# Clamp desk lamp

## Who and why
- Students, home workers and hobbyists with small tables. They want light exactly where they work, without a lamp base in the way.
- The product is a mains desk lamp with a jointed arm and a shade, clamped to the table's edge.

## Use
- The shade moves with one hand pushing 2 to 10 N. It stays where it is left, with nothing to unlock.
- It keeps its aim while the arm moves.
- The light reaches 600 mm from the mounting, with the shade's edge still 150 mm above the table.
- The shade tilts 60° or more and rolls 180° or more without wringing the cord. The lamp turns fully round at its base.
- It is switched without reaching to the shade.

## Fits
- Table tops 10 to 40 mm thick, and upright boards such as a shelf's side. It must not mark them.
- The lamp also drops into our wall and floor mounts: straight sockets, 12.7 mm bore, 35 mm deep.
- E27 LED bulb, 60 mm across and 110 mm long, about 8 W, wholly inside the shade.

## Limits
- Shade no wider than 200 mm.
- No more than 1.25 kg with clamp, bulb and cord.
- At full reach the clamp holds against a further 5 N push at the shade.
- 230 V, also in rooms whose sockets have no earth; EN 60598.
- At least 1.5 m of free cord.
- Dry rooms, ten moves a day for ten years.

## Business
- 100,000 a year.
- Works cost up to €9, for a shop price near €30.
- We are a general lighting factory with die casting, moulding, presses, machining, tube and wire work, welding, coating and assembly. Outside suppliers cover springs, fasteners, electrical parts, glass, extrusions, heat treatment and plating.

---

## What the brief loads

The head (shade, holder, bulb and brackets) comes to about 0.44 kg. The arms weigh about 0.4 kg. Stretched out 750 mm, the lamp tips its mounting with roughly 0.44 × 9.81 × 0.73 + 0.4 × 9.81 × 0.35 = 4.5 N m. A 5 N push on the shade's axis adds 3.75 N m, so the clamp must hold 8.3 N m, or 8.7 N m with the push at the far rim.

With arms of 315 mm, the upper arm's weight moment when level is 0.44 × 9.81 × 0.315 + 0.17 × 9.81 × 0.157 = 1.6 N m.

## Holding the shade up without a lock

| Option | At the brief's limits | Result |
|---|---|---|
| Friction joints alone | Friction must exceed 1.6 N m, so lifting takes 2 × 1.6 / 0.315 = 10 N or more | Too stiff |
| Counterweight 150 mm behind the elbow | 1.6 / (9.81 × 0.15) = 1.1 kg extra | Doubles the mass |
| Single bars with springs | The shade turns with every move of the arm | Loses its aim |
| Two parallelograms with springs | The springs carry the weight; friction covers only the error | Chosen |
| The same with 250 mm arms | At 600 mm reach the rim is at most 146 mm above the table | Too short |

With the lower arm 40° above level and the upper arm level, 315 mm arms reach 676 mm with the rim 210 mm above the table.

Each arm has two springs. They run from studs plumb above the pivot of the sprung bar to a pin 151 mm from that bar's elbow pivot. As the arm leans out toward level, the weight's moment grows, and so does the spring's pull times its lever. The wire is 1.0 mm in 76 coils, 9 mm outside, which gives 0.26 N/mm, with 4 N wound in. With the upper arm level, each spring pulls about 22 N at a lever of 37 mm, and the pair gives 1.6 N m. The estimated error is at most 0.45 N m in any pose.

At the forward stop a spring pulls 31 N. Its hook then sees about 1,430 MPa, which hard-drawn spring wire of this size (EN 10270-1 SM, at least 1,980 MPa) should bear at rest. Its fatigue over ten years' moves is to be worked out.

## Friction that lasts ten years

Two nested disc springs under the screw head squeeze each of seven pivots with 2 × 147 = 294 N and follow wear. Four such pivots give 4 × 2 faces × 294 N × 0.2 × 3.3 mm = 1.6 N m. A single disc spring would give half, and the shade would then move at 1.1 N where the balance springs' error helps. The lower arm has three such pivots, about 1.2 N m, plus a hand knob at the elbow, which is set to add the other 0.4 N m.

One nylon moulding is both friction washer and bush, and there are 16 in a lamp. This halves the count of washers and bushes, which the €9 aim asks for.

## Bars that carry the cord

The bars are 10 mm square steel tube with a 0.8 mm wall, about 72 g each. A 1.5 mm wall would add some 220 g over four bars and break the mass limit.

The spring pin leaves only 1.7 mm on each side inside its tube, too little for a 3.6 mm cord. The cord therefore runs in the other two bars, through slots with slit grommets.

At the elbow, bars of both arms lie in one plane with pivots 14.0 mm apart. Each end's corner sweeps 6.7 mm, so they pass. Two bars of a pair touching make the arm's stops, though the upper arm reaches its lower one only with the lower arm forward.

## Gripping the table

A C-frame needs a frame and a separate screw. A bent M8 rod is both, so it wins on cost. Its short leg is moulded into the nylon body, and a jaw slides on the long leg above a hand nut.

At 600 N, with the jaw's pad 26.5 mm from the rod, the bending is 15.9 N m. At the thread's root that gives 617 MPa with the direct pull, so the rod is hardened to class 10.9 (940 MPa).

The pad presses 15.6 mm inside the nearest edge of the foot, so the foot lifts at 600 × 0.0156 = 9.4 N m. A second socket lies across the first for upright boards gripped by a level edge.

The lamp's pin is 12.4 mm at its collar, round a 6 mm steel dowel. Pin and socket share a 0.5° draft, which keeps 0.3 mm of play all the way down.

A 10 × 1.5 mm rubber ring in a groove 7 mm below the collar grips the socket. By weight alone, a pull of 8 to 9 N on the raised shade would lift the lamp out, little more than the 6.5 N that may be needed to move it. Our straight mounts squeeze the ring by 0.2 mm all round. At an estimated 0.5 N per mm round 40 mm, and a friction of 0.5, that adds 10 N.

## A light head

A shade in one 0.8 mm piece would add about 41,000 mm² × 0.3 mm × 7.85 mg/mm³ = 97 g below the cap, where it hurts balance most, and save only some 20 g of overlap. So a 0.8 mm cap carries the fittings and a 0.5 mm dome is spot-welded inside it. Fifteen slots in the cap let the bulb's warm air out.

A stem bolted through both sheets rolls in a split knuckle, and the knuckle tilts between two plates. One knob squeezes both joints. A pin in the stem stops the roll at 150° each way.

## Pieces and how they are made

| Pieces | Material | Process | What it asks of the shape |
|---|---|---|---|
| Dome, cap | DC01 | Deep drawing in stages, piercing, powder coating | Generous radii, holes cut after drawing |
| Base plates | S355, 1.5 mm | Press die, powder coating | Bends clear of holes |
| Elbow and head plates | DC01, 1.5 mm | Press die, powder coating | One thickness; both elbow plates alike |
| Bars | S355 tube | Sawing, drilling; slots milled | Square ends, two kinds for four places |
| Clamp body, jaw, swivel, knuckle, knobs, washers | PA6-GF30 | Injection moulding | Draft, even walls |
| Grommets | PA6 | Injection moulding | Barbs reached without slides |
| Rod | 23MnB4 | Thread rolling, bending, hardening, zinc | Thread clear of the bend |
| Stem, pins, studs, pivot screws | C10C | Cutting or heading, rolling, zinc | Small heads, rolled grooves |
| Springs | Spring steel | Automatic coiling, zinc | Hooks of the coil's size |
| Holder saddle | DX51D, 1.2 mm | Press die | Round corners |
| Pads | EPDM | Die cutting | Flat |

The pivot screws are our own because the bushes need a plain shank. The volume pays for the dies and moulds.

Bought parts are nuts, disc springs, the pin's rubber ring, the stem's conical washer and stop pin, holder screws, dowel, small studs, strain relief, E27 holder, bulb, cord switch and a 3 m two-core cord with flat plug. With no earth to rely on, the lamp is double insulated. The cord's sheath runs whole into the holder's terminal cover.

## Order of assembly

1. Weld the dome into the cap and coat the white steel, with the spring pins' holes masked. Mould the clamp body round its rod; add pads, jaw and hand nut.
2. Press washers and spring pins into the bars, and studs into the loose plates. Roll the rubber ring onto the swivel's pin.
3. Bolt the stem to the shade and close the knuckle on it.
4. Screw together swivel, lower bars and base plates, then elbow, upper bars and head.
5. Pull the cord through the open slots, wire the holder outside the shade, and draw the cord back as the holder goes in.
6. Snap in strain relief and grommets, fit the bulb, hook on the springs and set the friction.

## Check against the brief

- **Hand force 2 to 10 N:** met by calculation for the arms. It is about 1.6 / 0.315 = 5.1 N, up to (1.6 + 0.45) / 0.315 = 6.5 N against the springs' error, and (1.6 − 0.45) / 0.315 = 3.7 N where the error helps. The push that tilts or rolls the shade, or turns the base, is still to be worked out. The friction should hold every pose; to be tested.
- **Keeps its aim:** met, by the parallelograms.
- **Reach:** met, 676 mm with the rim at 210 mm.
- **Tilt 60°:** met, 108° with the upper arm 41° above level. With that arm hanging at its stop, the strain relief meets the top bar early, some 30° up, but the dome swings 40° down before it meets the head plates: 30 + 40 = 70°. Folded close to the lower arm, or low over the table, the shade has less.
- **Roll and turn:** the angles are met, 300° with the stem level, and all round at the base. Tilted far up, or with the upper arm hanging steeply, the shade can meet the arm before the end of its roll. Whether the cord's loop at the head takes the full roll unwrung has to be worked out from its length.
- **Switch:** met, in the free cord.
- **Tops 10 to 40 mm:** met; the nut keeps its full thread to 48 mm.
- **Upright boards: missed.** On a vertical edge, such as a shelf side's front, both sockets lie level and the lamp can't stand; that takes a third socket, along the foot's width, not yet drawn. On a level edge it fails under the 5 N push. With the arms stretched along the board, only the pads' friction resists turning. With pads of about 15 and 5 mm mean radius and a friction of 0.5 it gives 600 × 0.5 × 0.02 = 6 N m, against 8.3 N m. The foot needs a rubber-faced lip along the board's edge, which the model doesn't have yet. An end of it 16 mm from the middle may have to bear up to 8.3 / 0.016 = 520 N. The lip's size, the ribs that carry it on the 4 mm foot and the jaw's way past it are to be worked out.
- **No marks:** rubber on both faces; to be tested.
- **12.7 mm mounts:** met; the pin goes 30.5 mm deep. Our own tapered socket takes other makers' straight pins only to about 12.2 mm.
- **Bulb inside the shade:** met, by 16 mm with a 110 mm bulb.
- **Shade width:** met, 174 mm.
- **Mass:** about 1.1 kg by estimate; to be weighed.
- **5 N push at full reach:** not shown. 9.4 N m against 8.3 to 8.7 N m leaves as little as 8%, and only if the nut is tightened to 600 N. What the rubber's give at the foot's edge takes from it is to be worked out, then tested.
- **230 V without earth, EN 60598:** laid out for it, at IP20 for dry rooms; to be tested, with the shade's temperature.
- **Free cord:** met, 1.9 m.
- **Ten years, some 36,500 moves:** to be tested. An arm left on its forward stop loads the worst bush to about 27 MPa, which is all that damp filled nylon bears for good. That leaves no margin, so a wider bearing in the bar's end must be worked out.
- **Cost: not costed.** Parts, labour and tooling must be priced against the €9 before release. Open springs, shared bars, alike elbow plates and the washer-bush serve it.

Two weak spots remain. The swivel's play lets the shade rock some 8 mm each way at full reach, or some 15 mm in our straight mounts, though the weight holds it to one side. Only weight and the rubber ring keep the lamp in its socket, so a firm pull on the raised shade, by estimate 18 N or more, still lifts it out, and the lamp can fall on someone. The ring's grip is to be tested, new and worn, in our mounts too. The hazard stays open until the pin has a catch that holds in clamp and mounts.

I hold back the release for the catch, the wider bearing and the costing, and for the lip and third socket, which alter the clamp body's mould.

design.py (build123d, millimetres) builds the pieces and their assembly, and ends with product, the parts list, where each made piece names the folder of its shop programs. Its other words: bodies: what moves as one, the first standing still; joins: how the copies of a body hold; joints: a tree, each at 0 in the pose drawn; stops: copies that meet at the end of a range; loops: pins that close a linkage; followers: pushed along until they touch; springs: their two ends; cables: drawn only; order: each copy with the way it comes from, and how far; show: about six seconds of the product at work; stands: false if it is held, hung or bolted down; mounted: what a wall, door or bench holds; comes_out: pulls right out; yearly: how many are made in a year; spec: the ratings, loads, sizes and flows of such a product. Part 1 of 2:

FILE: design.py
import math

from build123d import *


# Arms. Places in their plane are (x, height), angles rise from +x.
ARM, BAR, BAR_R, BAR_END = 315, 10, 1.2, 4.5
BAR_WALL = 0.8
LOWER_ANGLE, UPPER_ANGLE = 116.5, 41
LOWER_LINK, LOWER_LINK_ANGLE = 31, 140  # from the front bar's pivots to the rear bar's
UPPER_LINK, UPPER_LINK_ANGLE = 34, 76  # from the bottom bar's pivots to the top bar's
ELBOW_STEP = Vector(11.5, 8)  # from the front bar's pivot to the bottom bar's; their ends pass each other
ANCHOR_AT = 151  # spring anchor, from a bar's elbow pivot
CORD_AT, CORD_SLOT = 16, (14, 8)  # cord slots, from a pivot, long enough for the cord to slant in
CORD_W, CORD_D = 5.8, 3.6
GROMMET_WALL, GROMMET_FLANGE, GROMMET_DEEP, GROMMET_BARB, GROMMET_SLIT = 0.8, (17, 9.6, 1), 2.6, (4, 0.4), 2.2
SCREW, SCREW_PITCH, SCREW_BLANK, PIVOT_HOLE = 4, 0.7, 3.55, 4.1
SCREW_HEAD, RECESS = (8, 3.1, 1.8), (4.4, 1, 1.8)  # pan head as ISO 7045 M4: diameter, height, edge radius; its cross recess
SHANKS = {"Pivot screw": (22, 14), "Base screw": (30, 20), "Elbow stud": (20, 14)}  # length, and the plain part on which the bushes run
ELBOW_STUD_HEAD, ELBOW_STUD_KNURL = (7, 1.2, 0.4), 4.2  # the knurl keeps it from turning in the far plate
WASHER_D, WASHER, WASHER_BORE = 9, 0.8, 4.35  # nylon friction washers on both sides of each bar's end
BUSH_D, BUSH_L, BUSH_HOLE = 6.1, 2.8, 6  # a washer's neck is pressed into the bar, which closes its bore to 4.22, and is its bush
DISC, DISC_FITTED = (4.2, 8, 0.4, 0.6), 0.9  # two DIN 2093 A 8, nested under each screw head and pressed half flat: 294 N

# Plates
PLATE, EYE, BEND_R, BEND_K = 1.5, 5.5, 2.3, 0.43
RIVET_PLAY = 0.3  # room round a rivet's tail, which swells to fill it
BASE_PIVOT = Vector(26, 18)  # front pivot, from the socket's mouth
EAR, ELBOW_EAR, EAR_R = Vector(0, 53), Vector(0, 38), 5  # spring studs, plumb above the pivot of the bar that their springs pull
EAR_CRANK = (7.5, 14, 32)  # starts this far from the pivots' line, offset, angle
NOSE, NOSE_R = Vector(26.5, 17.5), 8.5  # tilt bolt, from the bottom bar's head pivot
NOSE_CRANK = (7, 1.5, 20)

# Springs and their anchors
SPRING_D, SPRING_WIRE, SPRING_COILS = 9, 1, 76  # 0.26 N/mm
SPRING_TENSION = 4  # N, wound in: the springs then balance the weight within 0.45 N m in every pose
ANCHOR_D, ANCHOR_Y, ANCHOR_END = 5, 17, 3
ANCHOR_KNURL, ANCHOR_HOLE = 5.1, 5.05
KEEPER_D, KEEPER_T, KEEPER_AT = 6.2, 1.2, 1.5  # a stud's head, which the hook passes over
GROOVE, GROOVE_W = 0.8, 1.4  # the hook's rolled groove: the share of the pin's diameter that it leaves, its width
STUD_HOOK = {"Ear stud": 5.5, "Elbow anchor": 12}  # from the plate; the upper springs pass over the elbow's nuts
STUD_TAIL, STUD_HEAD = 3, (4.6, 0.8)

# Clamp. Heights are from the foot's underside.
FOOT_Z, FOOT_X, FOOT_W, FOOT_T, PAD = 78, (-25, 22), 32, 4, 3
TOE_L, TOE_W, WEB_FRONT = 14, 18, 13.5  # the foot narrows toward the table's edge
SOCKET, SOCKET_DEEP = 12.7, 31.5
SOCKET_OD, SOCKET_TOP = 20, 49
SIDE_OD, SIDE_X, SIDE_Z = 17.5, (-17, 18), 31.5
RIB = 3.5
ROD_D, ROD_THREAD, ROD_PITCH, ROD_THREAD_L = 7.14, 8, 1.25, 67  # M8, class 10.9, rolled on 9/32 inch wire, which is its pitch diameter
ROD_X, ROD_Z, ROD_R, ROD_BOSS = 31.5, 12, 11.5, 13
ROD_START, ROD_KEY = -12, (2.5, 5)  # the buried end and its key hole
JAW_L, JAW_BACK, JAW_W, JAW_H, JAW_HEEL, JAW_WALL, JAW_HOLE = 43, 8, 16, 16, 12, 2.5, 8.15
GRIP_X, GRIP = 5, (13, 12, 2, 3)  # the jaw's rubber pad bears under the socket, well inside the foot
HAND_NUT = dict(hub=20, height=9, wings=3, reach=16, wing=4, nut=8, floor=1.2)
KNOB = dict(hub=12.5, height=7, wings=4, reach=9, wing=3.5, nut=4, floor=1.5)
WING_LIFT = 0.6  # only a knob's hub bears on the work
DRAFT, BORE_DRAFT, FORK_DRAFT = 1, 0.5, 0.7

# Swivel
COLLAR = (15, 3)
PIN_D, PIN_L = 12.4, 28  # at the collar; it tapers with the socket's draft, 0.3 clear all the way
DOWEL_D, DOWEL_L, DOWEL_OUT = 6, 50, 2.5  # the pin's steel core; the mould grips its end
DOWEL_COVER, DOWEL_PROP = 2.5, (3, 12)  # nylon all round the core; the size and height of two mould pins that steady it
RING_AT, RING_GROOVE, RING_W = 7, (10.1, 2), 1.6  # rubber ring that grips the socket: below the collar, its groove's diameter and width, its own width when squeezed
CHEEK, CHEEK_R, FORK_FLOOR = 3, (4.5, 5.5), 7.4  # the cheeks lie behind the plates; the lamp's weight pulls on the larger, rear eye

# Shade. Heights are from the cap's lower edge.
CAP_D, CAP_TOP_D, CAP_H, CAP_STRAIGHT, CAP_SHOULDER = 66, 59, 89, 26, 18
CAP_T, DOME_T = 0.8, 0.5
CAP_BACK = 31.5  # from the axis to a flat up the cap's back, which seats the stem and the strain relief
SLOT_PITCH, SLOT_W, SLOT_Z = 22.5, 4, (26.5, 54.5)
SLOT_ANGLES = [k * SLOT_PITCH for k in range(-7, 8)]  # none in the flat
CAM_TURN, CAM_SKEW = SLOT_PITCH / 2, 32.5  # four slides pierce the vents, at most this far off square
DOME_D, DOME_H, DOME_R = 174, 76, 105
LIP_R, LIP_ARC = 1, 305  # the rim is curled outward until its edge lies against the wall
NECK_H, NECK_HOLE, NECK_PLAY, NECK_LEDGE = 23, 54, 0.1, 1.5  # the lap for the spot welds, which also doubles the wall at the stem
REACH, STEM_Z, ENTRY_Z = 55.5, 11.5, 63  # tilt bolt to the shade's axis; stem; cord entry
STEM_D, STEM_L, STEM_COLLAR, STEM_TAIL, STEM_BLANK = 6, 15, (16, 2.5), 11.5, 5.35  # its tail is M6, rolled on this blank
STEM_SQUARE, STEM_HOLE = (6, 1), 6.3  # a square neck keys it in cap and dome, which are bare under collar and washer
STEM_WASHER = (6.4, 14, 1.5)  # DIN 6796: its 0.5 of cone takes up settling. Drawn pressed flat
STOP_D, STOP_L, STOP_AT, STOP_REACH, ROLL = 2.5, 8, 6.5, 5.6, 150  # roll stop pin: from the collar, from the axis, its turn each way
KNUCKLE_R, BARREL_D = 8.2, 14
KNUCKLE_GAP, KNUCKLE_POCKET = 0.4, (10, 4.6)
TONGUE, TONGUE_PLAY = (2.6, 4, 1.5), 0.15  # keys the halves together at the heel
TILT_UP, LUG, LUG_AT = 80, (3, 4), 7  # a lug on each half lands on the head plate's upper edge, this far along it
SADDLE_T, SADDLE_W, SADDLE_DROP, SADDLE_LEG, SADDLE_TIP = 1.2, 20, 14, 7.5, 18.5
SADDLE_R, SADDLE_CORNER, SADDLE_HOLE = 1, 5, 3.2
PEG_D, PEG_H, PEG_AT = 3, 0.7, 6  # two half-sheared pegs key the saddle in the crown
CROWN_HOLES = [(0, 4.5), (-PEG_AT, PEG_D + 0.3), (PEG_AT, PEG_D + 0.3)]

# Bought parts
NUT = {4: (7, 3.2), 6: (10, 5.2), 8: (13, 6.8)}  # across flats, height
LOCK_COLLAR = {4: 6.6, 6: 9.4}  # round a lock nut's nylon insert
HOLDER_D, HOLDER_H, HOLDER_DEEP, HOLDER_SHELL = 38, 54, 30, 26.7  # E27 holder and bulb
HOLDER_COVER, HOLDER_SCREWS, HOLDER_ENTRY = (22, 15), (-14, 14), 9.5  # its terminal cover, fixing holes and cord entry
SWITCH_L, SWITCH_W, SWITCH_H, SWITCH_ENTRY, SWITCH_PIVOT, SWITCH_TILT = 62, 24, 17.5, 9, 14.3, 8  # in the cord
RELIEF_CUT, RELIEF_HEAD, RELIEF_TAIL, RELIEF_EXIT = (11.2, 10.1), (14, 13, 7.5), 7, 4  # the bushing's 11.1 x 10 hole, before the coat
PLUG_L = 112  # from the plug's face, with a length of its cord

UP, DOWN = (Align.CENTER, Align.CENTER, Align.MIN), (Align.CENTER, Align.CENTER, Align.MAX)
FAR = 400


def polar(length, angle):
    return Vector(length, 0).rotate(Axis.Z, angle)


def tan(angle):
    return math.tan(math.radians(angle))


MOUTH = Vector(0, FOOT_Z + SOCKET_TOP)
TO_REAR, TO_TOP = polar(LOWER_LINK, LOWER_LINK_ANGLE), polar(UPPER_LINK, UPPER_LINK_ANGLE)
BASE_FRONT = MOUTH + BASE_PIVOT
ELBOW_FRONT = BASE_FRONT + polar(ARM, LOWER_ANGLE)
ELBOW_BOTTOM = ELBOW_FRONT + ELBOW_STEP
HEAD_BOTTOM = ELBOW_BOTTOM + polar(ARM, UPPER_ANGLE)
BASE_REAR, ELBOW_REAR, ELBOW_TOP, HEAD_TOP = BASE_FRONT + TO_REAR, ELBOW_FRONT + TO_REAR, ELBOW_BOTTOM + TO_TOP, HEAD_BOTTOM + TO_TOP
LOWER_ANCHOR, UPPER_ANCHOR = ELBOW_FRONT - polar(ANCHOR_AT, LOWER_ANGLE), ELBOW_BOTTOM + polar(ANCHOR_AT, UPPER_ANGLE)
TILT = HEAD_BOTTOM + NOSE
SHADE = TILT + Vector(REACH, -STEM_Z)

# Faces, from the middle plane
PLATE_Y = BAR / 2 + WASHER
BASE_Y = PLATE_Y + CHEEK
EAR_Y, NOSE_Y = BASE_Y + EAR_CRANK[1] + PLATE, PLATE_Y + NOSE_CRANK[1]
BARREL_L = REACH - CAP_BACK - STEM_COLLAR[1]
BASE_TURN, HEAD_TURN = LOWER_LINK_ANGLE - 180, UPPER_LINK_ANGLE - 180  # a cranked plate's X runs through its pivots


def corners(circles):
    """Corners (x, y, radius) of the outline that runs anticlockwise round circles (centre, radius; negative if hollow)."""
    normals = [(b - a).normalized().rotate(Axis.Z, -math.degrees(math.acos((ra - rb) / (b - a).length)))
               for (a, ra), (b, rb) in zip(circles, circles[1:] + circles[:1])]
    points = [(c + (m + n) * r / (1 + m.dot(n)), abs(r)) for (c, r), m, n in zip(circles, normals[-1:] + normals, normals)]
    return [(p.X, p.Y, r) for p, r in points]


def rounded(points):
    """A face from corners (x, y, radius)."""
    with BuildSketch() as outline:
        Polygon(*[p[:2] for p in points], align=None)
        for x, y, r in points:
            if r:
                fillet(vertices().sort_by_distance((x, y, 0))[0], r)
    return outline.sketch


def allowance(angle):
    return math.radians(abs(angle)) * (BEND_R + BEND_K * PLATE)


def crank(start, offset, angle):
    """A crank's two bends (where each starts in the flat, angle), the run that it covers, and what the flat is longer by."""
    a, r = math.radians(angle), 2 * BEND_R + PLATE
    slope = (offset - r * (1 - math.cos(a))) / math.sin(a)
    run = r * math.sin(a) + slope * math.cos(a)
    return [(start, angle), (start + allowance(angle) + slope, -angle)], run, 2 * allowance(angle) + slope - run


def unfolded(point, turn, sizes):
    """Where a place on a cranked plate lies in its flat."""
    p, (_, run, extra) = point.rotate(Axis.Z, -turn), crank(*sizes)
    return p + Vector(0, extra * min(max((p.Y - sizes[0]) / run, 0), 1))


def folded(flat, bends):
    """The flat, one plate thick, folded about lines along X."""
    place, start = Location(), -FAR
    with BuildPart() as sheet:
        for end, angle in [*bends, (FAR, 0)]:
            with BuildSketch(Plane(place)):
                add(flat)
                with Locations((0, (start + end) / 2)):
                    Rectangle(FAR, end - start, mode=Mode.INTERSECT)
            extrude(amount=PLATE)
            if angle:
                centre, cuts = PLATE + BEND_R if angle > 0 else -BEND_R, []
                for share in (0, 0.5, 1):
                    start = end + share * allowance(angle)
                    turn = place * Pos(0, end, centre) * Rot(X=share * angle) * Pos(0, -start, -centre)
                    across = flat.face().intersect(Edge.make_line((-FAR, start), (FAR, start))).edge()
                    cuts.append(turn * Face.extrude(across, (0, 0, PLATE)))
                loft(cuts)
                place = turn
    return sheet.part


def turned(points):
    """A solid of revolution about Z from corners (r, z) or (r, z, radius)."""
    with BuildPart() as solid:
        with BuildSketch(Plane.XZ):
            add(rounded([(*p, 0)[:3] for p in points]))
        revolve(axis=Axis.Z)
    return solid.part


def prism(points):
    """A prism along Y from corners (x, z, radius)."""
    return extrude(Plane.XZ * rounded(points), FAR, both=True, mode=Mode.PRIVATE)


def bore(d, depth, corner=0):
    """A moulded bore that narrows from z = 0 down."""
    return turned([(0, 0), (0, -depth), (d / 2 - depth * tan(BORE_DRAFT), -depth, corner), (d / 2, 0)])


# ---- Clamp

def make_clamp_rod():
    with BuildPart() as rod:
        with BuildLine(Plane.XZ):
            FilletPolyline((ROD_START, ROD_Z), (ROD_X, ROD_Z), (ROD_X, -FOOT_Z), radius=ROD_R)
        with BuildSketch(Plane.YZ.offset(ROD_START)):
            with Locations((0, ROD_Z)):
                Circle(ROD_D / 2)
        sweep()
        with Locations((ROD_X, 0, -FOOT_Z)):
            Cylinder(ROD_THREAD / 2, ROD_THREAD_L, align=UP)
        chamfer(rod.edges().sort_by(Axis.Z)[0], 0.5)
        with Locations((ROD_START + ROD_KEY[1], 0, ROD_Z)):
            Cylinder(ROD_KEY[0] / 2, 2 * ROD_D, mode=Mode.SUBTRACT)
    return rod.part


def foot_outline():
    (back, front), w = FOOT_X, FOOT_W / 2
    return [(back, -w, 10), (front - TOE_L, -w, 12), (front, -TOE_W / 2, 4), (front, TOE_W / 2, 4), (front - TOE_L, w, 12), (back, w, 10)]


def clamp_bores():
    """The upright socket, and the side socket's two ends."""
    upright = Pos(0, 0, SOCKET_TOP) * bore(SOCKET, SOCKET_DEEP, 0.8)
    return [upright, *[Pos(x, 0, SIDE_Z) * Rot(Y=math.copysign(90, x)) * bore(SOCKET, abs(x)) - upright for x in SIDE_X]]


def under_foot_top():
    """All that lies under the foot's top, which falls to both sides."""
    with BuildPart() as roof:
        with BuildSketch(Plane.YZ):
            Polygon((-FOOT_W, -FAR), (FOOT_W, -FAR), (FOOT_W, FOOT_T - 1), (0, FOOT_T + 0.5), (-FOOT_W, FOOT_T - 1), align=None)
        extrude(amount=FAR, both=True)
    return roof.part


def clamp_outside():
    back, front = SIDE_X[0] + 0.5, WEB_FRONT
    with BuildPart() as body:
        with BuildSketch(Plane.XY.offset(FOOT_T + 1)):
            add(rounded(foot_outline()))
        extrude(amount=-FOOT_T - 1, taper=DRAFT)
        add(under_foot_top(), mode=Mode.INTERSECT)
        with BuildSketch(Plane.XZ):  # web
            with Locations(((back + front) / 2, 1)):
                Rectangle(front - back - 1, SIDE_Z, align=(Align.CENTER, Align.MIN))
        extrude(amount=RIB / 2, both=True)
        for x, top, bottom in ((back + RIB / 2, 7, 8), (0, 8.5, 13), (front - RIB / 2, 7, 8)):  # cross ribs, flared to the foot
            with BuildSketch(Plane.XY.offset(1)):
                with Locations((x, 0)):
                    add(rib_section(bottom))
            with BuildSketch(Plane.XY.offset(SIDE_Z)):
                with Locations((x, 0)):
                    add(rib_section(top))
            loft()
        with Locations(((back + front) / 2, 0, ROD_Z)):
            Cylinder(ROD_BOSS / 2, front - back - 1, rotation=(0, 90, 0))
        with Locations((sum(SIDE_X) / 2, 0, SIDE_Z)):
            Cylinder(SIDE_OD / 2, SIDE_X[1] - SIDE_X[0], rotation=(0, 90, 0))
        low = SOCKET_TOP - SOCKET_DEEP - 2.5
        add(turned([(0, low), (SOCKET_OD / 2 - 3, low), (SOCKET_OD / 2, low + 4, 5), (SOCKET_OD / 2, SOCKET_TOP), (0, SOCKET_TOP)]))
    return body.part


def rib_section(reach):
    tip = RIB / 2 - reach * tan(DRAFT)
    return rounded([(-RIB / 2, 0, 0), (-tip, -reach, 1), (tip, -reach, 1), (RIB / 2, 0, 0), (tip, reach, 1), (-tip, reach, 1)])


def make_clamp_body():
    with BuildPart() as body:
        add(clamp_outside())
        add([*clamp_bores(), make_clamp_rod()], mode=Mode.SUBTRACT)
    return body.part


def make_pad():
    with BuildPart() as pad:
        with BuildSketch():
            add(rounded(foot_outline()))
        extrude(amount=PAD)
    return pad.part


def make_jaw_pad():
    with BuildPart() as pad:
        with BuildSketch():
            RectangleRounded(*GRIP[:2], GRIP[3])
        extrude(amount=GRIP[2])
    return pad.part


def jaw_outside():
    w, inner, near = JAW_W / 2, JAW_W / 2 - JAW_WALL, -JAW_HOLE / 2 - JAW_WALL
    with BuildPart() as jaw:
        with BuildSketch():
            add(rounded([(-JAW_L, 1 - w, 3), (JAW_BACK, -w, 3), (JAW_BACK, w, 3), (-JAW_L, w - 1, 3)]))
        extrude(amount=-JAW_H, taper=DRAFT)
        add(prism([(-JAW_L, -JAW_WALL, 0), (-JAW_L, -FAR, 0), (-JAW_HEEL, -FAR, 0), (-JAW_HEEL, -JAW_H, 0)]), mode=Mode.SUBTRACT)
        with BuildSketch(Plane.XY.offset(-JAW_H)):  # hollow from below
            add(rounded([(2 * JAW_WALL - JAW_L, 1 - inner, 2), (near, -inner, 2), (near, inner, 2), (2 * JAW_WALL - JAW_L, inner - 1, 2)]))
        extrude(amount=JAW_H - JAW_WALL - 0.5, taper=DRAFT, mode=Mode.SUBTRACT)
    return jaw.part


def make_jaw():
    with BuildPart() as jaw:
        add(jaw_outside())
        add(bore(JAW_HOLE + 2 * JAW_H * tan(BORE_DRAFT), JAW_H), mode=Mode.SUBTRACT)
    return jaw.part


def knob_outside(hub, height, wings, reach, wing, **_):
    with BuildPart() as knob:
        with BuildSketch(Plane.XY.offset(WING_LIFT)):
            with PolarLocations((reach + hub / 4) / 2, wings):
                SlotOverall(reach - hub / 4, wing)
        extrude(amount=height - WING_LIFT - 0.3, taper=DRAFT)
        fillet(knob.edges().group_by(Axis.Z)[-1], wing / 4)
        add(turned([(0, 0), (hub / 2 - WING_LIFT, 0), (hub / 2, WING_LIFT), (hub / 2 - height * tan(DRAFT), height, wing / 4), (0, height)]))
    return knob.part


def knob_bore(sizes):
    return Cylinder(sizes["nut"] / 2 + 0.25, FAR, align=UP, mode=Mode.PRIVATE)


def knob_nut(sizes):
    return Pos(0, 0, sizes["floor"]) * make_nut(sizes["nut"])


def make_knob(sizes):
    # A wing knob that bears on z = 0, moulded round its nut
    with BuildPart() as knob:
        add(knob_outside(**sizes))
        add([knob_nut(sizes), knob_bore(sizes)], mode=Mode.SUBTRACT)
    return knob.part


# ---- Base

HEEL = [(Vector(-1.5, COLLAR[1] + 2) - BASE_PIVOT, 2), (Vector(2, COLLAR[1] + 2) - BASE_PIVOT, 2)]


def fork_slot(reach=2 * EYE):
    """The room for the lower bars, open away from the pin."""
    lean = tan(FORK_DRAFT)
    with BuildPart() as slot:
        with BuildSketch(Plane(Pos(BASE_PIVOT.X, 0, BASE_PIVOT.Y) * Rot(Y=-BASE_TURN) * Plane.YZ.location)):
            Polygon(*[(s * (PLATE_Y + 0.04 + v * lean), v) for s, v in ((-1, -FORK_FLOOR), (1, -FORK_FLOOR), (1, reach), (-1, reach))], align=None)
        extrude(amount=LOWER_LINK + reach, both=True)
    return slot.part

def swivel_outside():
    block = [(Vector(-3, 3.5) - BASE_PIVOT, 1.5), (Vector(4, 4) - BASE_PIVOT, 2), (Vector(), CHEEK_R[0]), (TO_REAR, CHEEK_R[1])]
    with BuildPart() as swivel:
        with BuildSketch(Plane.XZ):
            with Locations(BASE_PIVOT):
                add(rounded(corners(block)))
        extrude(amount=BASE_Y, taper=DRAFT)
        with BuildSketch(Plane.XZ.offset(BASE_Y)):  # pocket behind each plate
            add(rounded([(-1.5, 5, 1), (4.5, 5, 1.5), (17.5, 12, 1.2), (-0.5, 27.5, 1.5)]))
        extrude(amount=RIB / 2 - BASE_Y, taper=DRAFT, mode=Mode.SUBTRACT)
        with Locations(Plane.XZ):
            with Locations(BASE_PIVOT, BASE_PIVOT + TO_REAR):
                Cylinder(PIVOT_HOLE / 2, 2 * BAR, mode=Mode.SUBTRACT)
        mirror(about=Plane.XZ)
        spine, top = DOWEL_D / 2 + DOWEL_COVER, DOWEL_L - PIN_L - DOWEL_OUT + DOWEL_COVER
        add(turned([(0, -PIN_L), (PIN_D / 2 - PIN_L * tan(BORE_DRAFT), -PIN_L, 1), (PIN_D / 2, 0), (COLLAR[0] / 2, 0), (COLLAR[0] / 2, COLLAR[1] - 0.6), (spine, COLLAR[1]), (spine, top, 3), (0, top)]))
        add(Pos(0, 0, -RING_AT - RING_GROOVE[1] / 2) * make_washer(RING_GROOVE[0], COLLAR[0], RING_GROOVE[1]), mode=Mode.SUBTRACT)
        with Locations((0, 0, DOWEL_PROP[1])):
            Cylinder(DOWEL_PROP[0] / 2, FAR, rotation=(90, 0, 0), mode=Mode.SUBTRACT)
    return swivel.part


def swivel_dowel():
    return Pos(0, 0, -PIN_L - DOWEL_OUT) * make_dowel()


def make_swivel():
    with BuildPart() as swivel:
        add(swivel_outside())
        add([fork_slot(), swivel_dowel()], mode=Mode.SUBTRACT)
    return swivel.part


def base_plate_flat():
    """Outline, holes (centre, diameter) and bends."""
    circles = [*HEEL, (Vector(), EYE), (Vector(10, 14), -10), (EAR, EAR_R), (TO_REAR + Vector(-3, 16), -9), (TO_REAR, EYE)]
    holes = [(Vector(), PIVOT_HOLE), (TO_REAR, PIVOT_HOLE), (EAR, STUD_TAIL + RIVET_PLAY)]
    outline, holes = ([(unfolded(c, BASE_TURN, EAR_CRANK), size) for c, size in row] for row in (circles, holes))
    return corners(outline), holes, crank(*EAR_CRANK)[0]

def head_plate_flat(hand):
    """The near plate takes the clinch stud, the far one clears it."""
    circles = [(Vector(), EYE), (NOSE, NOSE_R), (TO_TOP, EYE), (TO_TOP / 2 + polar(42.5, UPPER_LINK_ANGLE + 90), -40)]
    holes = [(Vector(), PIVOT_HOLE), (TO_TOP, PIVOT_HOLE), (NOSE, SCREW if hand > 0 else PIVOT_HOLE)]
    outline, holes = ([(unfolded(c, HEAD_TURN, NOSE_CRANK), size) for c, size in row] for row in (circles, holes))
    return corners(outline), holes, crank(*NOSE_CRANK)[0]


def make_cranked_plate(outline, holes, bends, hand):
    """hand: 1 for the near plate, -1 for the far one."""
    with BuildSketch() as flat:
        add(rounded(outline))
        for centre, d in holes:
            with Locations(centre):
                Circle(d / 2, mode=Mode.SUBTRACT)
    return folded(flat.sketch, [(y, hand * angle) for y, angle in bends])


def make_base_plate(hand):
    return make_cranked_plate(*base_plate_flat(), hand)


def make_head_plate(hand):
    return make_cranked_plate(*head_plate_flat(hand), hand)


# ---- Arms

ELBOW_PIVOTS = [Vector(), ELBOW_STEP, ELBOW_STEP + TO_TOP, TO_REAR]
ELBOW_WINDOW = [(-14, 19.5, 2), (-1, 8.5, 2), (9, 16, 2), (12, 37, 2)]
ELBOW_OUTLINE = corners([*[(p, EYE) for p in ELBOW_PIVOTS[:3]], (ELBOW_STEP + ELBOW_EAR, EAR_R), (TO_REAR, EYE)])
ELBOW_HOLES = [*[(p, PIVOT_HOLE) for p in ELBOW_PIVOTS], (ELBOW_STEP + ELBOW_EAR, STUD_TAIL + RIVET_PLAY)]


def make_elbow_plate():
    with BuildPart() as plate:
        with BuildSketch():
            add(rounded(ELBOW_OUTLINE))
            add(rounded(ELBOW_WINDOW), mode=Mode.SUBTRACT)
            for centre, d in ELBOW_HOLES:
                with Locations(centre):
                    Circle(d / 2, mode=Mode.SUBTRACT)
        extrude(amount=PLATE)
    return plate.part


# Cross holes (from the elbow pivot, diameter), and cord slots in the +Y wall. The rear bar is the same piece as the top bar.
BARS = {"Spring bar": ([(0, BUSH_HOLE), (ANCHOR_AT, ANCHOR_HOLE), (ARM, BUSH_HOLE)], []),
        "Top bar": ([(0, BUSH_HOLE), (ARM, BUSH_HOLE)], [CORD_AT, ARM - CORD_AT])}


def make_bar(name):
    cross_holes, cord_slots = BARS[name]
    with BuildPart() as bar:
        with BuildSketch(Plane.YZ.offset(-BAR_END)):
            RectangleRounded(BAR, BAR, BAR_R)
            RectangleRounded(BAR - 2 * BAR_WALL, BAR - 2 * BAR_WALL, BAR_R - BAR_WALL, mode=Mode.SUBTRACT)
        extrude(amount=ARM + 2 * BAR_END)
        for x, d in cross_holes:
            with Locations((x, 0, 0)):
                Cylinder(d / 2, 2 * BAR, mode=Mode.SUBTRACT)
        for x in cord_slots:
            with BuildSketch(Plane.XZ):
                with Locations((x, 0)):
                    SlotOverall(*CORD_SLOT)
            extrude(amount=-BAR, mode=Mode.SUBTRACT)
    return bar.part


def make_friction_washer():
    r, bush = WASHER_BORE / 2, BUSH_D / 2
    return turned([(r, -BUSH_L), (bush - 0.15, -BUSH_L), (bush, 0.6 - BUSH_L), (bush, 0), (WASHER_D / 2, 0), (WASHER_D / 2, WASHER), (r, WASHER)])


def screw_body(name, head, *neck):
    """The head bears on z = 0; the shank, with its threaded tip, points down."""
    r, length, (d, high, edge) = SCREW / 2, SHANKS[name][0], head
    return turned([(0, -length), (r - 0.45, -length), (r, 0.5 - length), *(neck or [(r, 0)]), (d / 2, 0), (d / 2, high, edge), (0, high)])


def cross_recess():
    with BuildSketch() as cross:
        for turn in (0, 90):
            Rectangle(*RECESS[:2], rotation=turn)
    return cross.sketch


def make_screw(name):
    with BuildPart() as screw:
        add(screw_body(name, SCREW_HEAD))
        with BuildSketch(Plane.XY.offset(SCREW_HEAD[1])):
            add(cross_recess())
        extrude(amount=-RECESS[2], mode=Mode.SUBTRACT)
    return screw.part


KNURLED_NECK = [(SCREW / 2, -PLATE), (ELBOW_STUD_KNURL / 2, 0.2 - PLATE), (ELBOW_STUD_KNURL / 2, 0)]


def make_elbow_stud():
    return screw_body("Elbow stud", ELBOW_STUD_HEAD, *KNURLED_NECK)


def grommet_neck():
    with BuildSketch() as neck:
        SlotOverall(CORD_SLOT[0] - 0.2, CORD_SLOT[1] - 0.2)
    return neck.sketch


def grommet_barbs():
    """A barb follows each round end of the slot and hooks under the bar's wall."""
    (width, barb), r, under = GROMMET_BARB, CORD_SLOT[1] / 2, -BAR_WALL - 0.15
    with BuildPart() as barbs:
        with Locations((CORD_SLOT[0] / 2 - r, 0)):
            add(turned([(r - 0.8, -GROMMET_DEEP), (r - 0.3, -GROMMET_DEEP), (r + barb, under - 0.4), (r + barb, under), (r - 0.8, under)]))
            Box(FAR, width, FAR, align=(Align.MIN, Align.CENTER, Align.CENTER), mode=Mode.INTERSECT)
        mirror(about=Plane.YZ)
    return barbs.part


def make_grommet():
    # Slit, so that it is clipped round the threaded cord and then snapped in
    length, width, high = GROMMET_FLANGE
    with BuildPart() as grommet:
        with BuildSketch():
            RectangleRounded(length, width, 1)
            Rectangle(FAR, GROMMET_BARB[0] + 0.6, mode=Mode.SUBTRACT)
            add(grommet_neck())
        extrude(amount=high)
        extrude(grommet_neck(), -GROMMET_DEEP)
        add(grommet_barbs())
        with BuildSketch():
            offset(grommet_neck(), -GROMMET_WALL)
            Rectangle(GROMMET_SLIT, BAR, align=(Align.CENTER, Align.MIN))
        extrude(amount=BAR, both=True, mode=Mode.SUBTRACT)
    return grommet.part


def hook_groove(hook):
    r, low, high = ANCHOR_D / 2, hook - GROOVE_W / 2, hook + GROOVE_W / 2
    return [(r, low), (GROOVE * r, low), (GROOVE * r, high), (r, high)]


def anchor_half(groove):
    """The outline of half an anchor pin, from its knurled middle outward."""
    r, end = ANCHOR_D / 2, ANCHOR_Y + ANCHOR_END
    return [(ANCHOR_KNURL / 2, BAR / 2), (r, BAR / 2 + 0.5), *groove, (r, end - 0.5), (r - 0.5, end), (0, end)]


def make_anchor_pin():
    with BuildPart() as pin:
        add(turned([(0, 0), (ANCHOR_KNURL / 2, 0), *anchor_half(hook_groove(ANCHOR_Y))]))
        mirror(about=Plane.XY)
    return pin.part


def stud_body(name):
    """The outline of a spring stud from its shoulder outward: the groove for the hook, then the head."""
    r, under = ANCHOR_D / 2, STUD_HOOK[name] + KEEPER_AT
    return [(r, 0), *hook_groove(STUD_HOOK[name]), (r, under), (KEEPER_D / 2, under), (KEEPER_D / 2, under + KEEPER_T, 0.6), (0, under + KEEPER_T)]


def make_stud(name):
    head, low = STUD_HEAD[0] / 2, -PLATE - STUD_HEAD[1]
    return turned([(0, low), (head, low, 0.5), (head, -PLATE), (STUD_TAIL / 2, -PLATE), (STUD_TAIL / 2, 0), *stud_body(name)])


def at(point, y=0):
    return Vector(point.X, y, point.Y)


def spring_ends(arm, side):
    """The far side of each hook, where it lies in its groove."""
    a, b = {"Lower": (at(BASE_FRONT + EAR, side * (EAR_Y + STUD_HOOK["Ear stud"])), at(LOWER_ANCHOR, side * ANCHOR_Y)),
            "Upper": (at(ELBOW_BOTTOM + ELBOW_EAR, side * (PLATE_Y + PLATE + STUD_HOOK["Elbow anchor"])), at(UPPER_ANCHOR, side * ANCHOR_Y))}[arm]
    hook = (b - a).normalized() * (GROOVE * ANCHOR_D + SPRING_WIRE) / 2
    return a - hook, b + hook


def spring_length(arm):
    a, b = spring_ends(arm, 1)
    return (b - a).length


def make_spring(arm):
    with BuildPart() as spring:
        with BuildSketch():
            Circle(SPRING_D / 2)
            Circle(SPRING_D / 2 - SPRING_WIRE, mode=Mode.SUBTRACT)
        extrude(amount=spring_length(arm))
    return spring.part


# ---- Head

def knuckle_outside():
    """The half on +Z, about the tilt bolt; the barrel points along X."""
    with BuildPart() as half:
        Cone(KNUCKLE_R, KNUCKLE_R - NOSE_Y * tan(DRAFT), NOSE_Y, align=UP)
        with Locations((BARREL_L / 2, 0, 0)):
            Cylinder(BARREL_D / 2, BARREL_L, rotation=(0, 90, 0))
        split(bisect_by=Plane.XY)
        edge = TO_TOP - NOSE
        facing = math.degrees(math.atan2(edge.Y, edge.X) - math.acos((NOSE_R - EYE) / edge.length))
        with BuildSketch(Plane.XY.offset(NOSE_Y + PLATE).rotated((0, 0, facing - TILT_UP))):  # tilt stop
            with Locations((NOSE_R + 0.03, LUG_AT)):
                RectangleRounded(*LUG, 0.6, align=(Align.MIN, Align.CENTER))
        extrude(amount=-NOSE_Y, taper=-BORE_DRAFT)
        with Locations(Pos(BARREL_L, 0, 0) * Rot(Y=-DRAFT)):
            Box(BAR, FAR, FAR, align=(Align.MIN, Align.CENTER, Align.CENTER), mode=Mode.SUBTRACT)
    return half.part


def make_knuckle(hand):
    # The halves touch only at the heel, so the bolt closes them on the stem
    with BuildPart() as half:
        add(knuckle_outside())
        with Locations((-KNUCKLE_POCKET[0] / 2, 0, 0)):
            Box(FAR, FAR, KNUCKLE_GAP, align=(Align.MIN, Align.CENTER, Align.CENTER), mode=Mode.SUBTRACT)
        add(Rot(X=180) * bore(*KNUCKLE_POCKET), mode=Mode.SUBTRACT)
        length, width, depth = TONGUE
        with BuildSketch():
            with Locations((-(KNUCKLE_R + KNUCKLE_POCKET[0] / 2) / 2 + 0.1, 0)):
                Rectangle(*((length, width) if hand > 0 else (2 * length, width + 2 * TONGUE_PLAY)))
        if hand > 0:
            extrude(amount=-depth, taper=DRAFT)
        else:
            extrude(amount=depth + 2 * TONGUE_PLAY, taper=DRAFT, mode=Mode.SUBTRACT)
        Cylinder(PIVOT_HOLE / 2, FAR, mode=Mode.SUBTRACT)
        with Locations((BARREL_L, 0, 0)):
            Cylinder(STEM_D / 2, 2 * BARREL_L - KNUCKLE_POCKET[0] / 2, rotation=(0, 90, 0), mode=Mode.SUBTRACT)
        with BuildPart(mode=Mode.SUBTRACT):  # groove for the stop pin
            with BuildSketch():
                with Locations((BARREL_L - STOP_AT, 0)):
                    Rectangle(STOP_D + 0.6, BARREL_D)
            extrude(amount=BARREL_D / 2, taper=DRAFT)
            Cylinder(STOP_REACH + 0.4, FAR, rotation=(0, 90, 0), mode=Mode.INTERSECT)
            if hand > 0:  # the near half's rib, on whose flanks the pin lands at full length
                apex, flank = STOP_D / 2 / polar(1, ROLL).Y, polar(BARREL_D, ROLL - 90)
                with BuildSketch(Plane.YZ):
                    Polygon((0, apex), (flank.X, apex + flank.Y), (-flank.X, apex + flank.Y), align=None)
                extrude(amount=BARREL_L, mode=Mode.SUBTRACT)
    return half.part if hand > 0 else mirror(half.part, Plane.XY)


def make_stem():
    """It stands on the cap's flat at z = 0, its square neck and threaded tail below."""
    r, (collar, high), (square, neck) = STEM_D / 2, STEM_COLLAR, STEM_SQUARE
    with BuildPart() as stem:
        add(turned([(0, -STEM_TAIL), (r - 0.6, -STEM_TAIL), (r, 0.6 - STEM_TAIL), (r, -neck - 1), (STEM_BLANK / 2, -neck - 1), (STEM_BLANK / 2, 0),
                    (collar / 2, 0), (collar / 2, high, 0.4), (r, high), (r, high + STEM_L, 0.5), (0, high + STEM_L)]))
        Box(square, square, neck, align=DOWN)
        with Locations((0, 0, high + STOP_AT)):
            Cylinder(STOP_D / 2, 2 * STEM_D, rotation=(90, 0, 0), mode=Mode.SUBTRACT)
    return stem.part


def cap_solid(inset):
    r, back, top = CAP_D / 2 - inset, inset - CAP_BACK, CAP_H - inset
    with BuildPart() as solid:
        add(turned([(0, 0), (r, 0), (r, CAP_STRAIGHT, 200 - inset), (CAP_TOP_D / 2 - inset, top, CAP_SHOULDER - inset), (0, top)]))
        add(prism([(-CAP_D, 0, 0), (back, 0, 0), (back, CAP_STRAIGHT, 200 - inset), (back + (CAP_D - CAP_TOP_D) / 2, top, 0), (-CAP_D, top, 0)]), mode=Mode.SUBTRACT)
    return solid.part


CAP_LEAN = math.degrees(math.atan((CAP_D - CAP_TOP_D) / 2 / (CAP_H - CAP_STRAIGHT)))
ENTRY = Pos(-CAP_BACK + (ENTRY_Z - CAP_STRAIGHT) * tan(CAP_LEAN), 0, ENTRY_Z) * Rot(Y=CAP_LEAN - 90) * Rot(Z=90)
STEM_SEAT = Pos(-CAP_BACK, 0, STEM_Z) * Rot(Y=-90)


def vent(angle):
    """A vent as the nearest of four cam slides sees it: the slide, the width, the centres (across, up) of its ends."""
    cam = round((angle + CAM_TURN) / 90)
    skew = max(-CAM_SKEW, min(CAM_SKEW, angle + CAM_TURN - 90 * cam))
    width = polar(SLOT_W, skew).X
    heights = SLOT_Z[0] + width / 2, SLOT_Z[1] - width / 2
    return cam % 4, width, [Vector(polar((CAP_D - CAP_T) / 2 - (z - CAP_STRAIGHT) * tan(CAP_LEAN), skew).Y, z) for z in heights]


def make_cap():
    with BuildPart() as cap:
        add(cap_solid(0))
        add(cap_solid(CAP_T), mode=Mode.SUBTRACT)
        for cam, width, ends in map(vent, SLOT_ANGLES):
            with BuildSketch(Plane.YZ.rotated((0, 0, 90 * cam - CAM_TURN))):
                SlotCenterPoint((ends[0] + ends[1]) / 2, ends[1], width)
        extrude(amount=CAP_D, mode=Mode.SUBTRACT)
        for x, d in CROWN_HOLES:
            with Locations((x, 0, CAP_H)):
                Cylinder(d / 2, 4, mode=Mode.SUBTRACT)
        with Locations(STEM_SEAT):
            Box(STEM_HOLE, STEM_HOLE, 4, mode=Mode.SUBTRACT)
        with BuildSketch(Plane(ENTRY)):  # for the strain relief
            Circle(RELIEF_CUT[0] / 2)
            Rectangle(*RELIEF_CUT, mode=Mode.INTERSECT)
        extrude(amount=2, both=True, mode=Mode.SUBTRACT)
    return cap.part


SKIRT = Vector(DOME_D / 2 - 2 * LIP_R - DOME_T, LIP_R + DOME_T - DOME_H)  # where the curl starts


def dome_solid(inset):
    """All that lies inside the dome's outer face, or a sheet further in."""
    neck, back, bend = CAP_D / 2 - CAP_T - NECK_PLAY, CAP_T + inset - CAP_BACK, SKIRT + Vector(0, 3)
    centre, corner = RadiusArc((neck, -0.5), bend, DOME_R).arc_center, (Align.MIN, Align.MIN)
    with BuildPart() as solid:
        with BuildSketch(Plane.XZ):
            with Locations(centre):
                Circle(DOME_R - inset)
            with Locations((0, SKIRT.Y)):
                Rectangle(SKIRT.X - inset, FAR, align=corner, mode=Mode.INTERSECT)
                Rectangle(neck - inset, NECK_H - inset - SKIRT.Y, align=corner)
            for point, r in (((neck, NECK_H), 3 - inset), ((neck, -0.5), 2 + inset), (bend - Vector(0, 2 * inset), 20 - inset)):
                fillet(vertices().sort_by_distance(point)[0], r)
        revolve(axis=Axis.Z)
        ledge = -NECK_LEDGE - inset
        add(prism([(-DOME_D, ledge, 0), (back, ledge, -ledge), (back, CAP_H, 0), (-DOME_D, CAP_H, 0)]), mode=Mode.SUBTRACT)  # the neck follows the cap's flat
    return solid.part


def curl(arc=LIP_ARC):
    """The section of the rim's bead."""
    centre = SKIRT + Vector(LIP_R, 0)
    with BuildSketch() as section:
        with BuildLine():
            inner, outer = (CenterArc(centre, r, 180, arc) for r in (LIP_R, LIP_R + DOME_T))
            Line(inner @ 0, outer @ 0)
            Line(inner @ 1, outer @ 1)
        make_face()
    return section.sketch


def rim(section):
    with BuildPart() as lip:
        with BuildSketch(Plane.XZ):
            add(section)
        revolve(axis=Axis.Z)
    return lip.part


def make_dome(section):
    with BuildPart() as dome:
        add(dome_solid(0))
        add(dome_solid(DOME_T), mode=Mode.SUBTRACT)
        add(rim(section))
        with Locations((0, 0, NECK_H)):
            Cylinder(NECK_HOLE / 2, 4, mode=Mode.SUBTRACT)
        with Locations(STEM_SEAT):
            Box(STEM_HOLE, STEM_HOLE, 6, mode=Mode.SUBTRACT)
    return dome.part


def make_saddle():
    # A bridge under the crown (z = 0); the holder is screwed to its feet and wired before it goes into the cap
    out, foot, outer_r = SADDLE_LEG + SADDLE_T, SADDLE_T - SADDLE_DROP, SADDLE_R + SADDLE_T
    with BuildPart() as saddle:
        with BuildSketch(Plane.YZ):
            add(rounded([(0, 0, 0), (0, -SADDLE_T, 0), (SADDLE_LEG, -SADDLE_T, SADDLE_R), (SADDLE_LEG, -SADDLE_DROP, outer_r),
                         (SADDLE_TIP, -SADDLE_DROP, 0), (SADDLE_TIP, foot, 0), (out, foot, SADDLE_R), (out, 0, outer_r)]))
        extrude(amount=SADDLE_W / 2, both=True)
        fillet(saddle.edges().filter_by(Axis.Z).group_by(Axis.Y)[-1], SADDLE_CORNER)
        mirror(about=Plane.XZ)
        Cylinder(SCREW / 2, BAR, mode=Mode.SUBTRACT)
        with Locations(*[(0, y, foot) for y in HOLDER_SCREWS]):
            Cylinder(SADDLE_HOLE / 2, BAR, mode=Mode.SUBTRACT)
        with Locations((-PEG_AT, 0), (PEG_AT, 0)):
            Cylinder(PEG_D / 2, PEG_H, align=UP)
            with Locations((0, 0, -SADDLE_T)):
                Cylinder(PEG_D / 2, PEG_H, align=UP, mode=Mode.SUBTRACT)
    return saddle.part

# ---- Bought parts

def make_nut(d, crown=0):
    flats, height = NUT[d]
    with BuildPart() as nut:
        with BuildSketch():
            RegularPolygon(flats / 2, 6, major_radius=False)
        extrude(amount=height)
        add(turned([(d / 2, 0), (flats / 2, 0), (0.58 * flats, 0.06 * flats), (0.58 * flats, height - 0.06 * flats), (flats / 2, height), (d / 2, height)]), mode=Mode.INTERSECT)
        if crown:
            add(turned([(d / 2, height), (LOCK_COLLAR[d] / 2, height), (LOCK_COLLAR[d] / 2, height + crown, 0.8), (d / 2, height + crown)]))
    return nut.part


def make_dome_nut():
    with BuildPart() as nut:
        add(make_nut(4))
        add(turned([(2, 3.2), (3.3, 3.2), (3.3, 8, 3.2), (0, 8), (0, 5.5), (2, 5.5)]))
    return nut.part


def make_tapping_screw():
    with BuildPart() as screw:
        add(turned([(0, -9.5), (0.3, -9.5), (1.45, -7.2), (1.45, 0), (2.75, 0), (2.75, 2.4, 1.2), (0, 2.4)]))
        with BuildSketch(Plane.XY.offset(2.4)):  # cross recess
            Rectangle(3, 0.7)
            Rectangle(0.7, 3)
        extrude(amount=-1.4, mode=Mode.SUBTRACT)
    return screw.part


def make_disc_spring():
    inside, outside, thick, high = DISC
    return turned([(outside / 2, 0), (outside / 2, thick), (inside / 2, high), (inside / 2, high - thick)])


def make_washer(inside, outside, thick):
    return turned([(inside / 2, 0), (outside / 2, 0), (outside / 2, thick), (inside / 2, thick)])


def make_clinch_stud(length):
    return turned([(0, 0), (2, 0), (2, length - 0.5), (1.55, length), (0, length)])


def make_dowel():
    r = DOWEL_D / 2
    return turned([(0, 0), (r - 0.3, 0), (r, 1.2), (r, DOWEL_L - 1.2), (r - 0.3, DOWEL_L), (0, DOWEL_L)])


def make_pin_ring():
    # Drawn squeezed between its groove and the socket
    inside, low, high = RING_GROOVE[0] / 2, -RING_AT - RING_W / 2, -RING_AT + RING_W / 2
    outside = SOCKET / 2 + low * tan(BORE_DRAFT)
    return turned([(inside, low, 0.5), (outside, low, 0.5), (outside, high, 0.5), (inside, high, 0.5)])


def make_stop_pin():
    with BuildPart() as pin:
        r = STOP_D / 2
        add(turned([(r - 0.5, 0), (r - 0.2, 0), (r, 0.5), (r, STOP_L - 0.5), (r - 0.2, STOP_L), (r - 0.5, STOP_L)]))
        with Locations((0, r, 0)):
            Box(0.3, STOP_D, FAR, mode=Mode.SUBTRACT)
    return pin.part


def make_strain_relief():
    # The cord leaves along the wall toward the crown (-Y), under the hard head; its groove fits the coated cap
    (width, length, high), r = RELIEF_HEAD, RELIEF_CUT[0] / 2 - 0.1
    with BuildPart() as bush:
        add(turned([(0, -RELIEF_TAIL), (r - 0.9, -RELIEF_TAIL), (r + 0.7, -0.95), (r, -0.95), (r, 0), (0, 0)]))
        Box(FAR, RELIEF_CUT[1] - 0.2, FAR, mode=Mode.INTERSECT)
        with BuildSketch():
            RectangleRounded(width, length, 4)
        extrude(amount=high)
        fillet(bush.faces().sort_by(Axis.Z)[-1].edges(), 1.2)
        with BuildSketch(Plane.XY.offset(-RELIEF_TAIL)):  # its jaws pinch the cord's flats
            SlotOverall(CORD_W, CORD_D - 0.5)
        extrude(amount=RELIEF_TAIL, mode=Mode.SUBTRACT)
        with BuildLine(Plane.YZ):
            FilletPolyline((0, -1), (0, RELIEF_EXIT), (-length, RELIEF_EXIT), radius=3)
        with BuildSketch(Plane.XY.offset(-1)):
            SlotOverall(CORD_W + 0.2, CORD_D + 0.2)
        sweep(mode=Mode.SUBTRACT)
    return bush.part

def make_holder_body():
    # The cord's sheath runs on into the cover that shuts in the terminals. The cover is drawn as one with the body
    floor, shell, r, (cover, cover_h) = HOLDER_H - HOLDER_DEEP - 1.5, HOLDER_SHELL / 2 + 0.5, HOLDER_D / 2, HOLDER_COVER
    with BuildPart() as body:
        Cylinder(r, cover_h, align=UP)
        Box(cover, FAR, FAR, mode=Mode.INTERSECT)
        add(turned([(0, cover_h), (r, cover_h), (r, HOLDER_H), (17, HOLDER_H), (17, HOLDER_H - 8), (shell, HOLDER_H - 8), (shell, floor), (0, floor)]))
        with Locations(*[(0, y) for y in HOLDER_SCREWS]):
            Cylinder(1.15, 10, align=UP, mode=Mode.SUBTRACT)
        with Locations((0, 0, cover_h)):
            Box(cover - 4, 16, cover_h - 2, align=DOWN, mode=Mode.SUBTRACT)
        with BuildSketch(Plane.YZ):
            with Locations((0, HOLDER_ENTRY)):
                SlotOverall(CORD_W + 0.4, CORD_D + 0.4)
        extrude(amount=-cover, mode=Mode.SUBTRACT)
    return body.part


def make_holder_contacts():
    floor, r = HOLDER_H - HOLDER_DEEP - 1.5, HOLDER_SHELL / 2
    with BuildPart() as contacts:
        add(turned([(r, floor + 4), (r + 0.45, floor + 4), (r + 0.45, HOLDER_H - 8), (r, HOLDER_H - 8)]))
        with Locations((0, 0, floor)):
            Cylinder(3.5, 1.5, align=UP)
    return contacts.part


def make_bulb_cap():
    return turned([(0, 0), (4, 0), (5.3, 1.2), (6.6, 1.2), (10.5, 4), (12.35, 4.4), (HOLDER_SHELL / 2, 6), (HOLDER_SHELL / 2, 23), (0, 23)])


def make_bulb_housing():
    with BuildPart() as housing:
        with BuildSketch(Plane.XZ):
            with BuildLine():
                flank = Spline((14.5, 25), (25.4, 62), tangents=((0.1, 1), (0.63, 1)))
                Polyline(flank @ 0, (14.5, 23), (0, 23), (0, 62), flank @ 1)
            make_face()
        revolve(axis=Axis.Z)
    return housing.part


def make_bulb_globe():
    with BuildPart() as globe:
        with Locations((0, 0, 78)):
            Sphere(30)
            Sphere(28.8, mode=Mode.SUBTRACT)
        split(bisect_by=Plane.XY.offset(62))
    return globe.part


def make_switch_housing():
    with BuildPart() as housing:
        with BuildSketch():
            Rectangle(SWITCH_L / 2, SWITCH_W)
            Rectangle(SWITCH_L, SWITCH_W / 2)
            make_hull()
            fillet([v for v in vertices() if abs(v.X) < 0.4 * SWITCH_L], SWITCH_W / 2)
        extrude(amount=SWITCH_H)
        fillet(housing.edges(), 2.5)
        for way in (-1, 1):
            with BuildSketch(Plane.YZ.offset(way * SWITCH_L / 2)):
                with Locations((0, SWITCH_H / 2)):
                    SlotOverall(CORD_W, CORD_D)
            extrude(amount=-way * SWITCH_ENTRY, mode=Mode.SUBTRACT)
        with Locations((0, 0, SWITCH_H)):
            Box(16.5, 9.4, SWITCH_H - 1, mode=Mode.SUBTRACT)
        with Locations((0, 0, SWITCH_PIVOT)):
            Cylinder(1.05, 11.4, rotation=(90, 0, 0), mode=Mode.SUBTRACT)
    return housing.part


def make_switch_rocker():
    with BuildPart() as rocker:
        with BuildSketch(Plane(Pos(0, 0, SWITCH_PIVOT) * Rot(Y=-SWITCH_TILT) * Rot(X=90))):
            Circle(8)
            Polygon((-8, -1.5), (8, -1.5), (8, 4.6), (0, 3.7), (-8, 4.6), align=None, mode=Mode.INTERSECT)
        extrude(amount=4.5, both=True)
        with Locations((0, 0, SWITCH_PIVOT)):
            Cylinder(1, 11, rotation=(90, 0, 0))
    return rocker.part


def make_plug():
    # CEE 7/16 flat plug, its cord along +Z
    with BuildPart() as plug:
        for z, w, flat, h in ((0, 18.05, 13.05, 6.85), (18.7, 18.05, 13.05, 6.85), (34, 8.9, 5.5, 5)):
            with BuildSketch(Plane.XY.offset(z)):
                add(rounded([(-w, 0, 2), (-flat, -h, 2), (flat, -h, 2), (w, 0, 2), (flat, h, 2), (-flat, h, 2)]))
        loft(ruled=True)
        with BuildSketch(Plane.XY.offset(34)):
            SlotOverall(CORD_W + 3.5, CORD_D + 3.5)
        extrude(amount=18, taper=2)
        with BuildSketch(Plane.XY.offset(34)):
            SlotOverall(CORD_W, CORD_D)
        extrude(amount=PLUG_L - 34)
        with Locations((-9.3, 0, 0), (9.3, 0, 0)):
            add(turned([(0, -19), (2, -19, 1.4), (2, 0), (0, 0)]))
    return plug.part


# ---- Assembly

def side(point, y=0, turn=0):
    """In the arms' plane, Z toward the viewer."""
    return Location(at(point, y)) * Rot(X=90) * Rot(Z=turn)


def outward(point, y, turn=0):
    """On the face at y, Z away from the middle plane."""
    return Location(at(point, y)) * Rot(X=-math.copysign(90, y)) * Rot(Z=turn)


def spring_place(arm, way):
    a, b = spring_ends(arm, way)
    return Plane(a, x_dir=(b - a).cross(Vector(0, 1, 0)), z_dir=b - a).location


CLAMP, TABLE_Z = Pos(0, 0, FOOT_Z), FOOT_Z - PAD
JAW_Z = TABLE_Z - GRIP[2]
HAND = Pos(ROD_X, 0, JAW_Z - JAW_H) * Rot(Z=220) * Rot(X=180)
REAR_BAR, TOP_BAR = side(ELBOW_REAR, 0, LOWER_ANGLE + 180) * Rot(X=180), side(ELBOW_TOP, 0, UPPER_ANGLE)
GROMMETS = [bar * Pos(x, BAR / 2, 0) * Rot(X=-90) for bar in (REAR_BAR, TOP_BAR) for x in (CORD_AT, ARM - CORD_AT)]
NUTTED = [(BASE_FRONT, BASE_Y), (BASE_REAR, BASE_Y), *[(p, PLATE_Y) for p in (ELBOW_FRONT, ELBOW_BOTTOM, ELBOW_TOP, HEAD_BOTTOM, HEAD_TOP)]]
WASHERED = {"Spring bar-1": (BASE_FRONT, ELBOW_FRONT), "Rear bar-1": (BASE_REAR, ELBOW_REAR), "Spring bar-2": (ELBOW_BOTTOM, HEAD_BOTTOM), "Top bar-1": (ELBOW_TOP, HEAD_TOP)}
KNOBS = [outward(ELBOW_REAR, -PLATE_Y - PLATE), outward(TILT, NOSE_Y + PLATE)]
CAP = Location(at(SHADE))
STEM = CAP * STEM_SEAT
STEM_INSIDE = STEM * Rot(X=180) * Pos(0, 0, CAP_T + DOME_T)
SADDLE = CAP * Pos(0, 0, CAP_H - CAP_T)
HOLDER = SADDLE * Pos(0, 0, -SADDLE_DROP) * Rot(X=180)
BULB = HOLDER * Pos(0, 0, HOLDER_H - HOLDER_DEEP)
SWITCH = Pos(-110, 45, 0)
PLUG = Pos(-290, 45, 6.85) * Rot(Z=90) * Rot(X=90)

if __name__ == "__main__":
    screw, base_screw, tapping_screw = make_screw("Pivot screw"), make_screw("Base screw"), make_tapping_screw()
    lock_nut, disc_spring, washer, grommet = make_nut(4, 1.8), make_disc_spring(), make_friction_washer(), make_grommet()
    knob, anchor_pin, ear_stud, elbow_anchor = make_knob(KNOB), make_anchor_pin(), make_stud("Ear stud"), make_stud("Elbow anchor")
    spring_bar, lower_spring, upper_spring = make_bar("Spring bar"), make_spring("Lower"), make_spring("Upper")
    assembly = Compound(children=[
        CLAMP * make_clamp_body(),  # Clamp body-1
        CLAMP * make_clamp_rod(),  # Clamp rod-1
        Pos(0, 0, TABLE_Z) * make_pad(),  # Pad-1
        Pos(ROD_X, 0, JAW_Z) * make_jaw(),  # Jaw-1
        Pos(GRIP_X, 0, JAW_Z) * make_jaw_pad(),  # Jaw pad-1
        HAND * make_knob(HAND_NUT),  # Hand nut-1
        HAND * knob_nut(HAND_NUT),  # Clamp nut-1
        Location(at(MOUTH)) * make_swivel(),  # Swivel-1
        Location(at(MOUTH)) * swivel_dowel(),  # Dowel-1
        Location(at(MOUTH)) * make_pin_ring(),  # Pin ring-1
        side(BASE_FRONT, -BASE_Y, BASE_TURN) * make_base_plate(1),  # Near base plate-1
        side(BASE_FRONT, BASE_Y + PLATE, BASE_TURN) * make_base_plate(-1),  # Far base plate-1
        *[outward(BASE_FRONT + EAR, s * EAR_Y) * ear_stud for s in (-1, 1)],  # Ear stud
        side(ELBOW_FRONT, 0, LOWER_ANGLE + 180) * spring_bar,  # Spring bar-1
        side(ELBOW_BOTTOM, 0, UPPER_ANGLE) * spring_bar,  # Spring bar-2
        REAR_BAR * make_bar("Top bar"),  # Rear bar-1
        TOP_BAR * make_bar("Top bar"),  # Top bar-1
        *[place * grommet for place in GROMMETS],  # Grommet
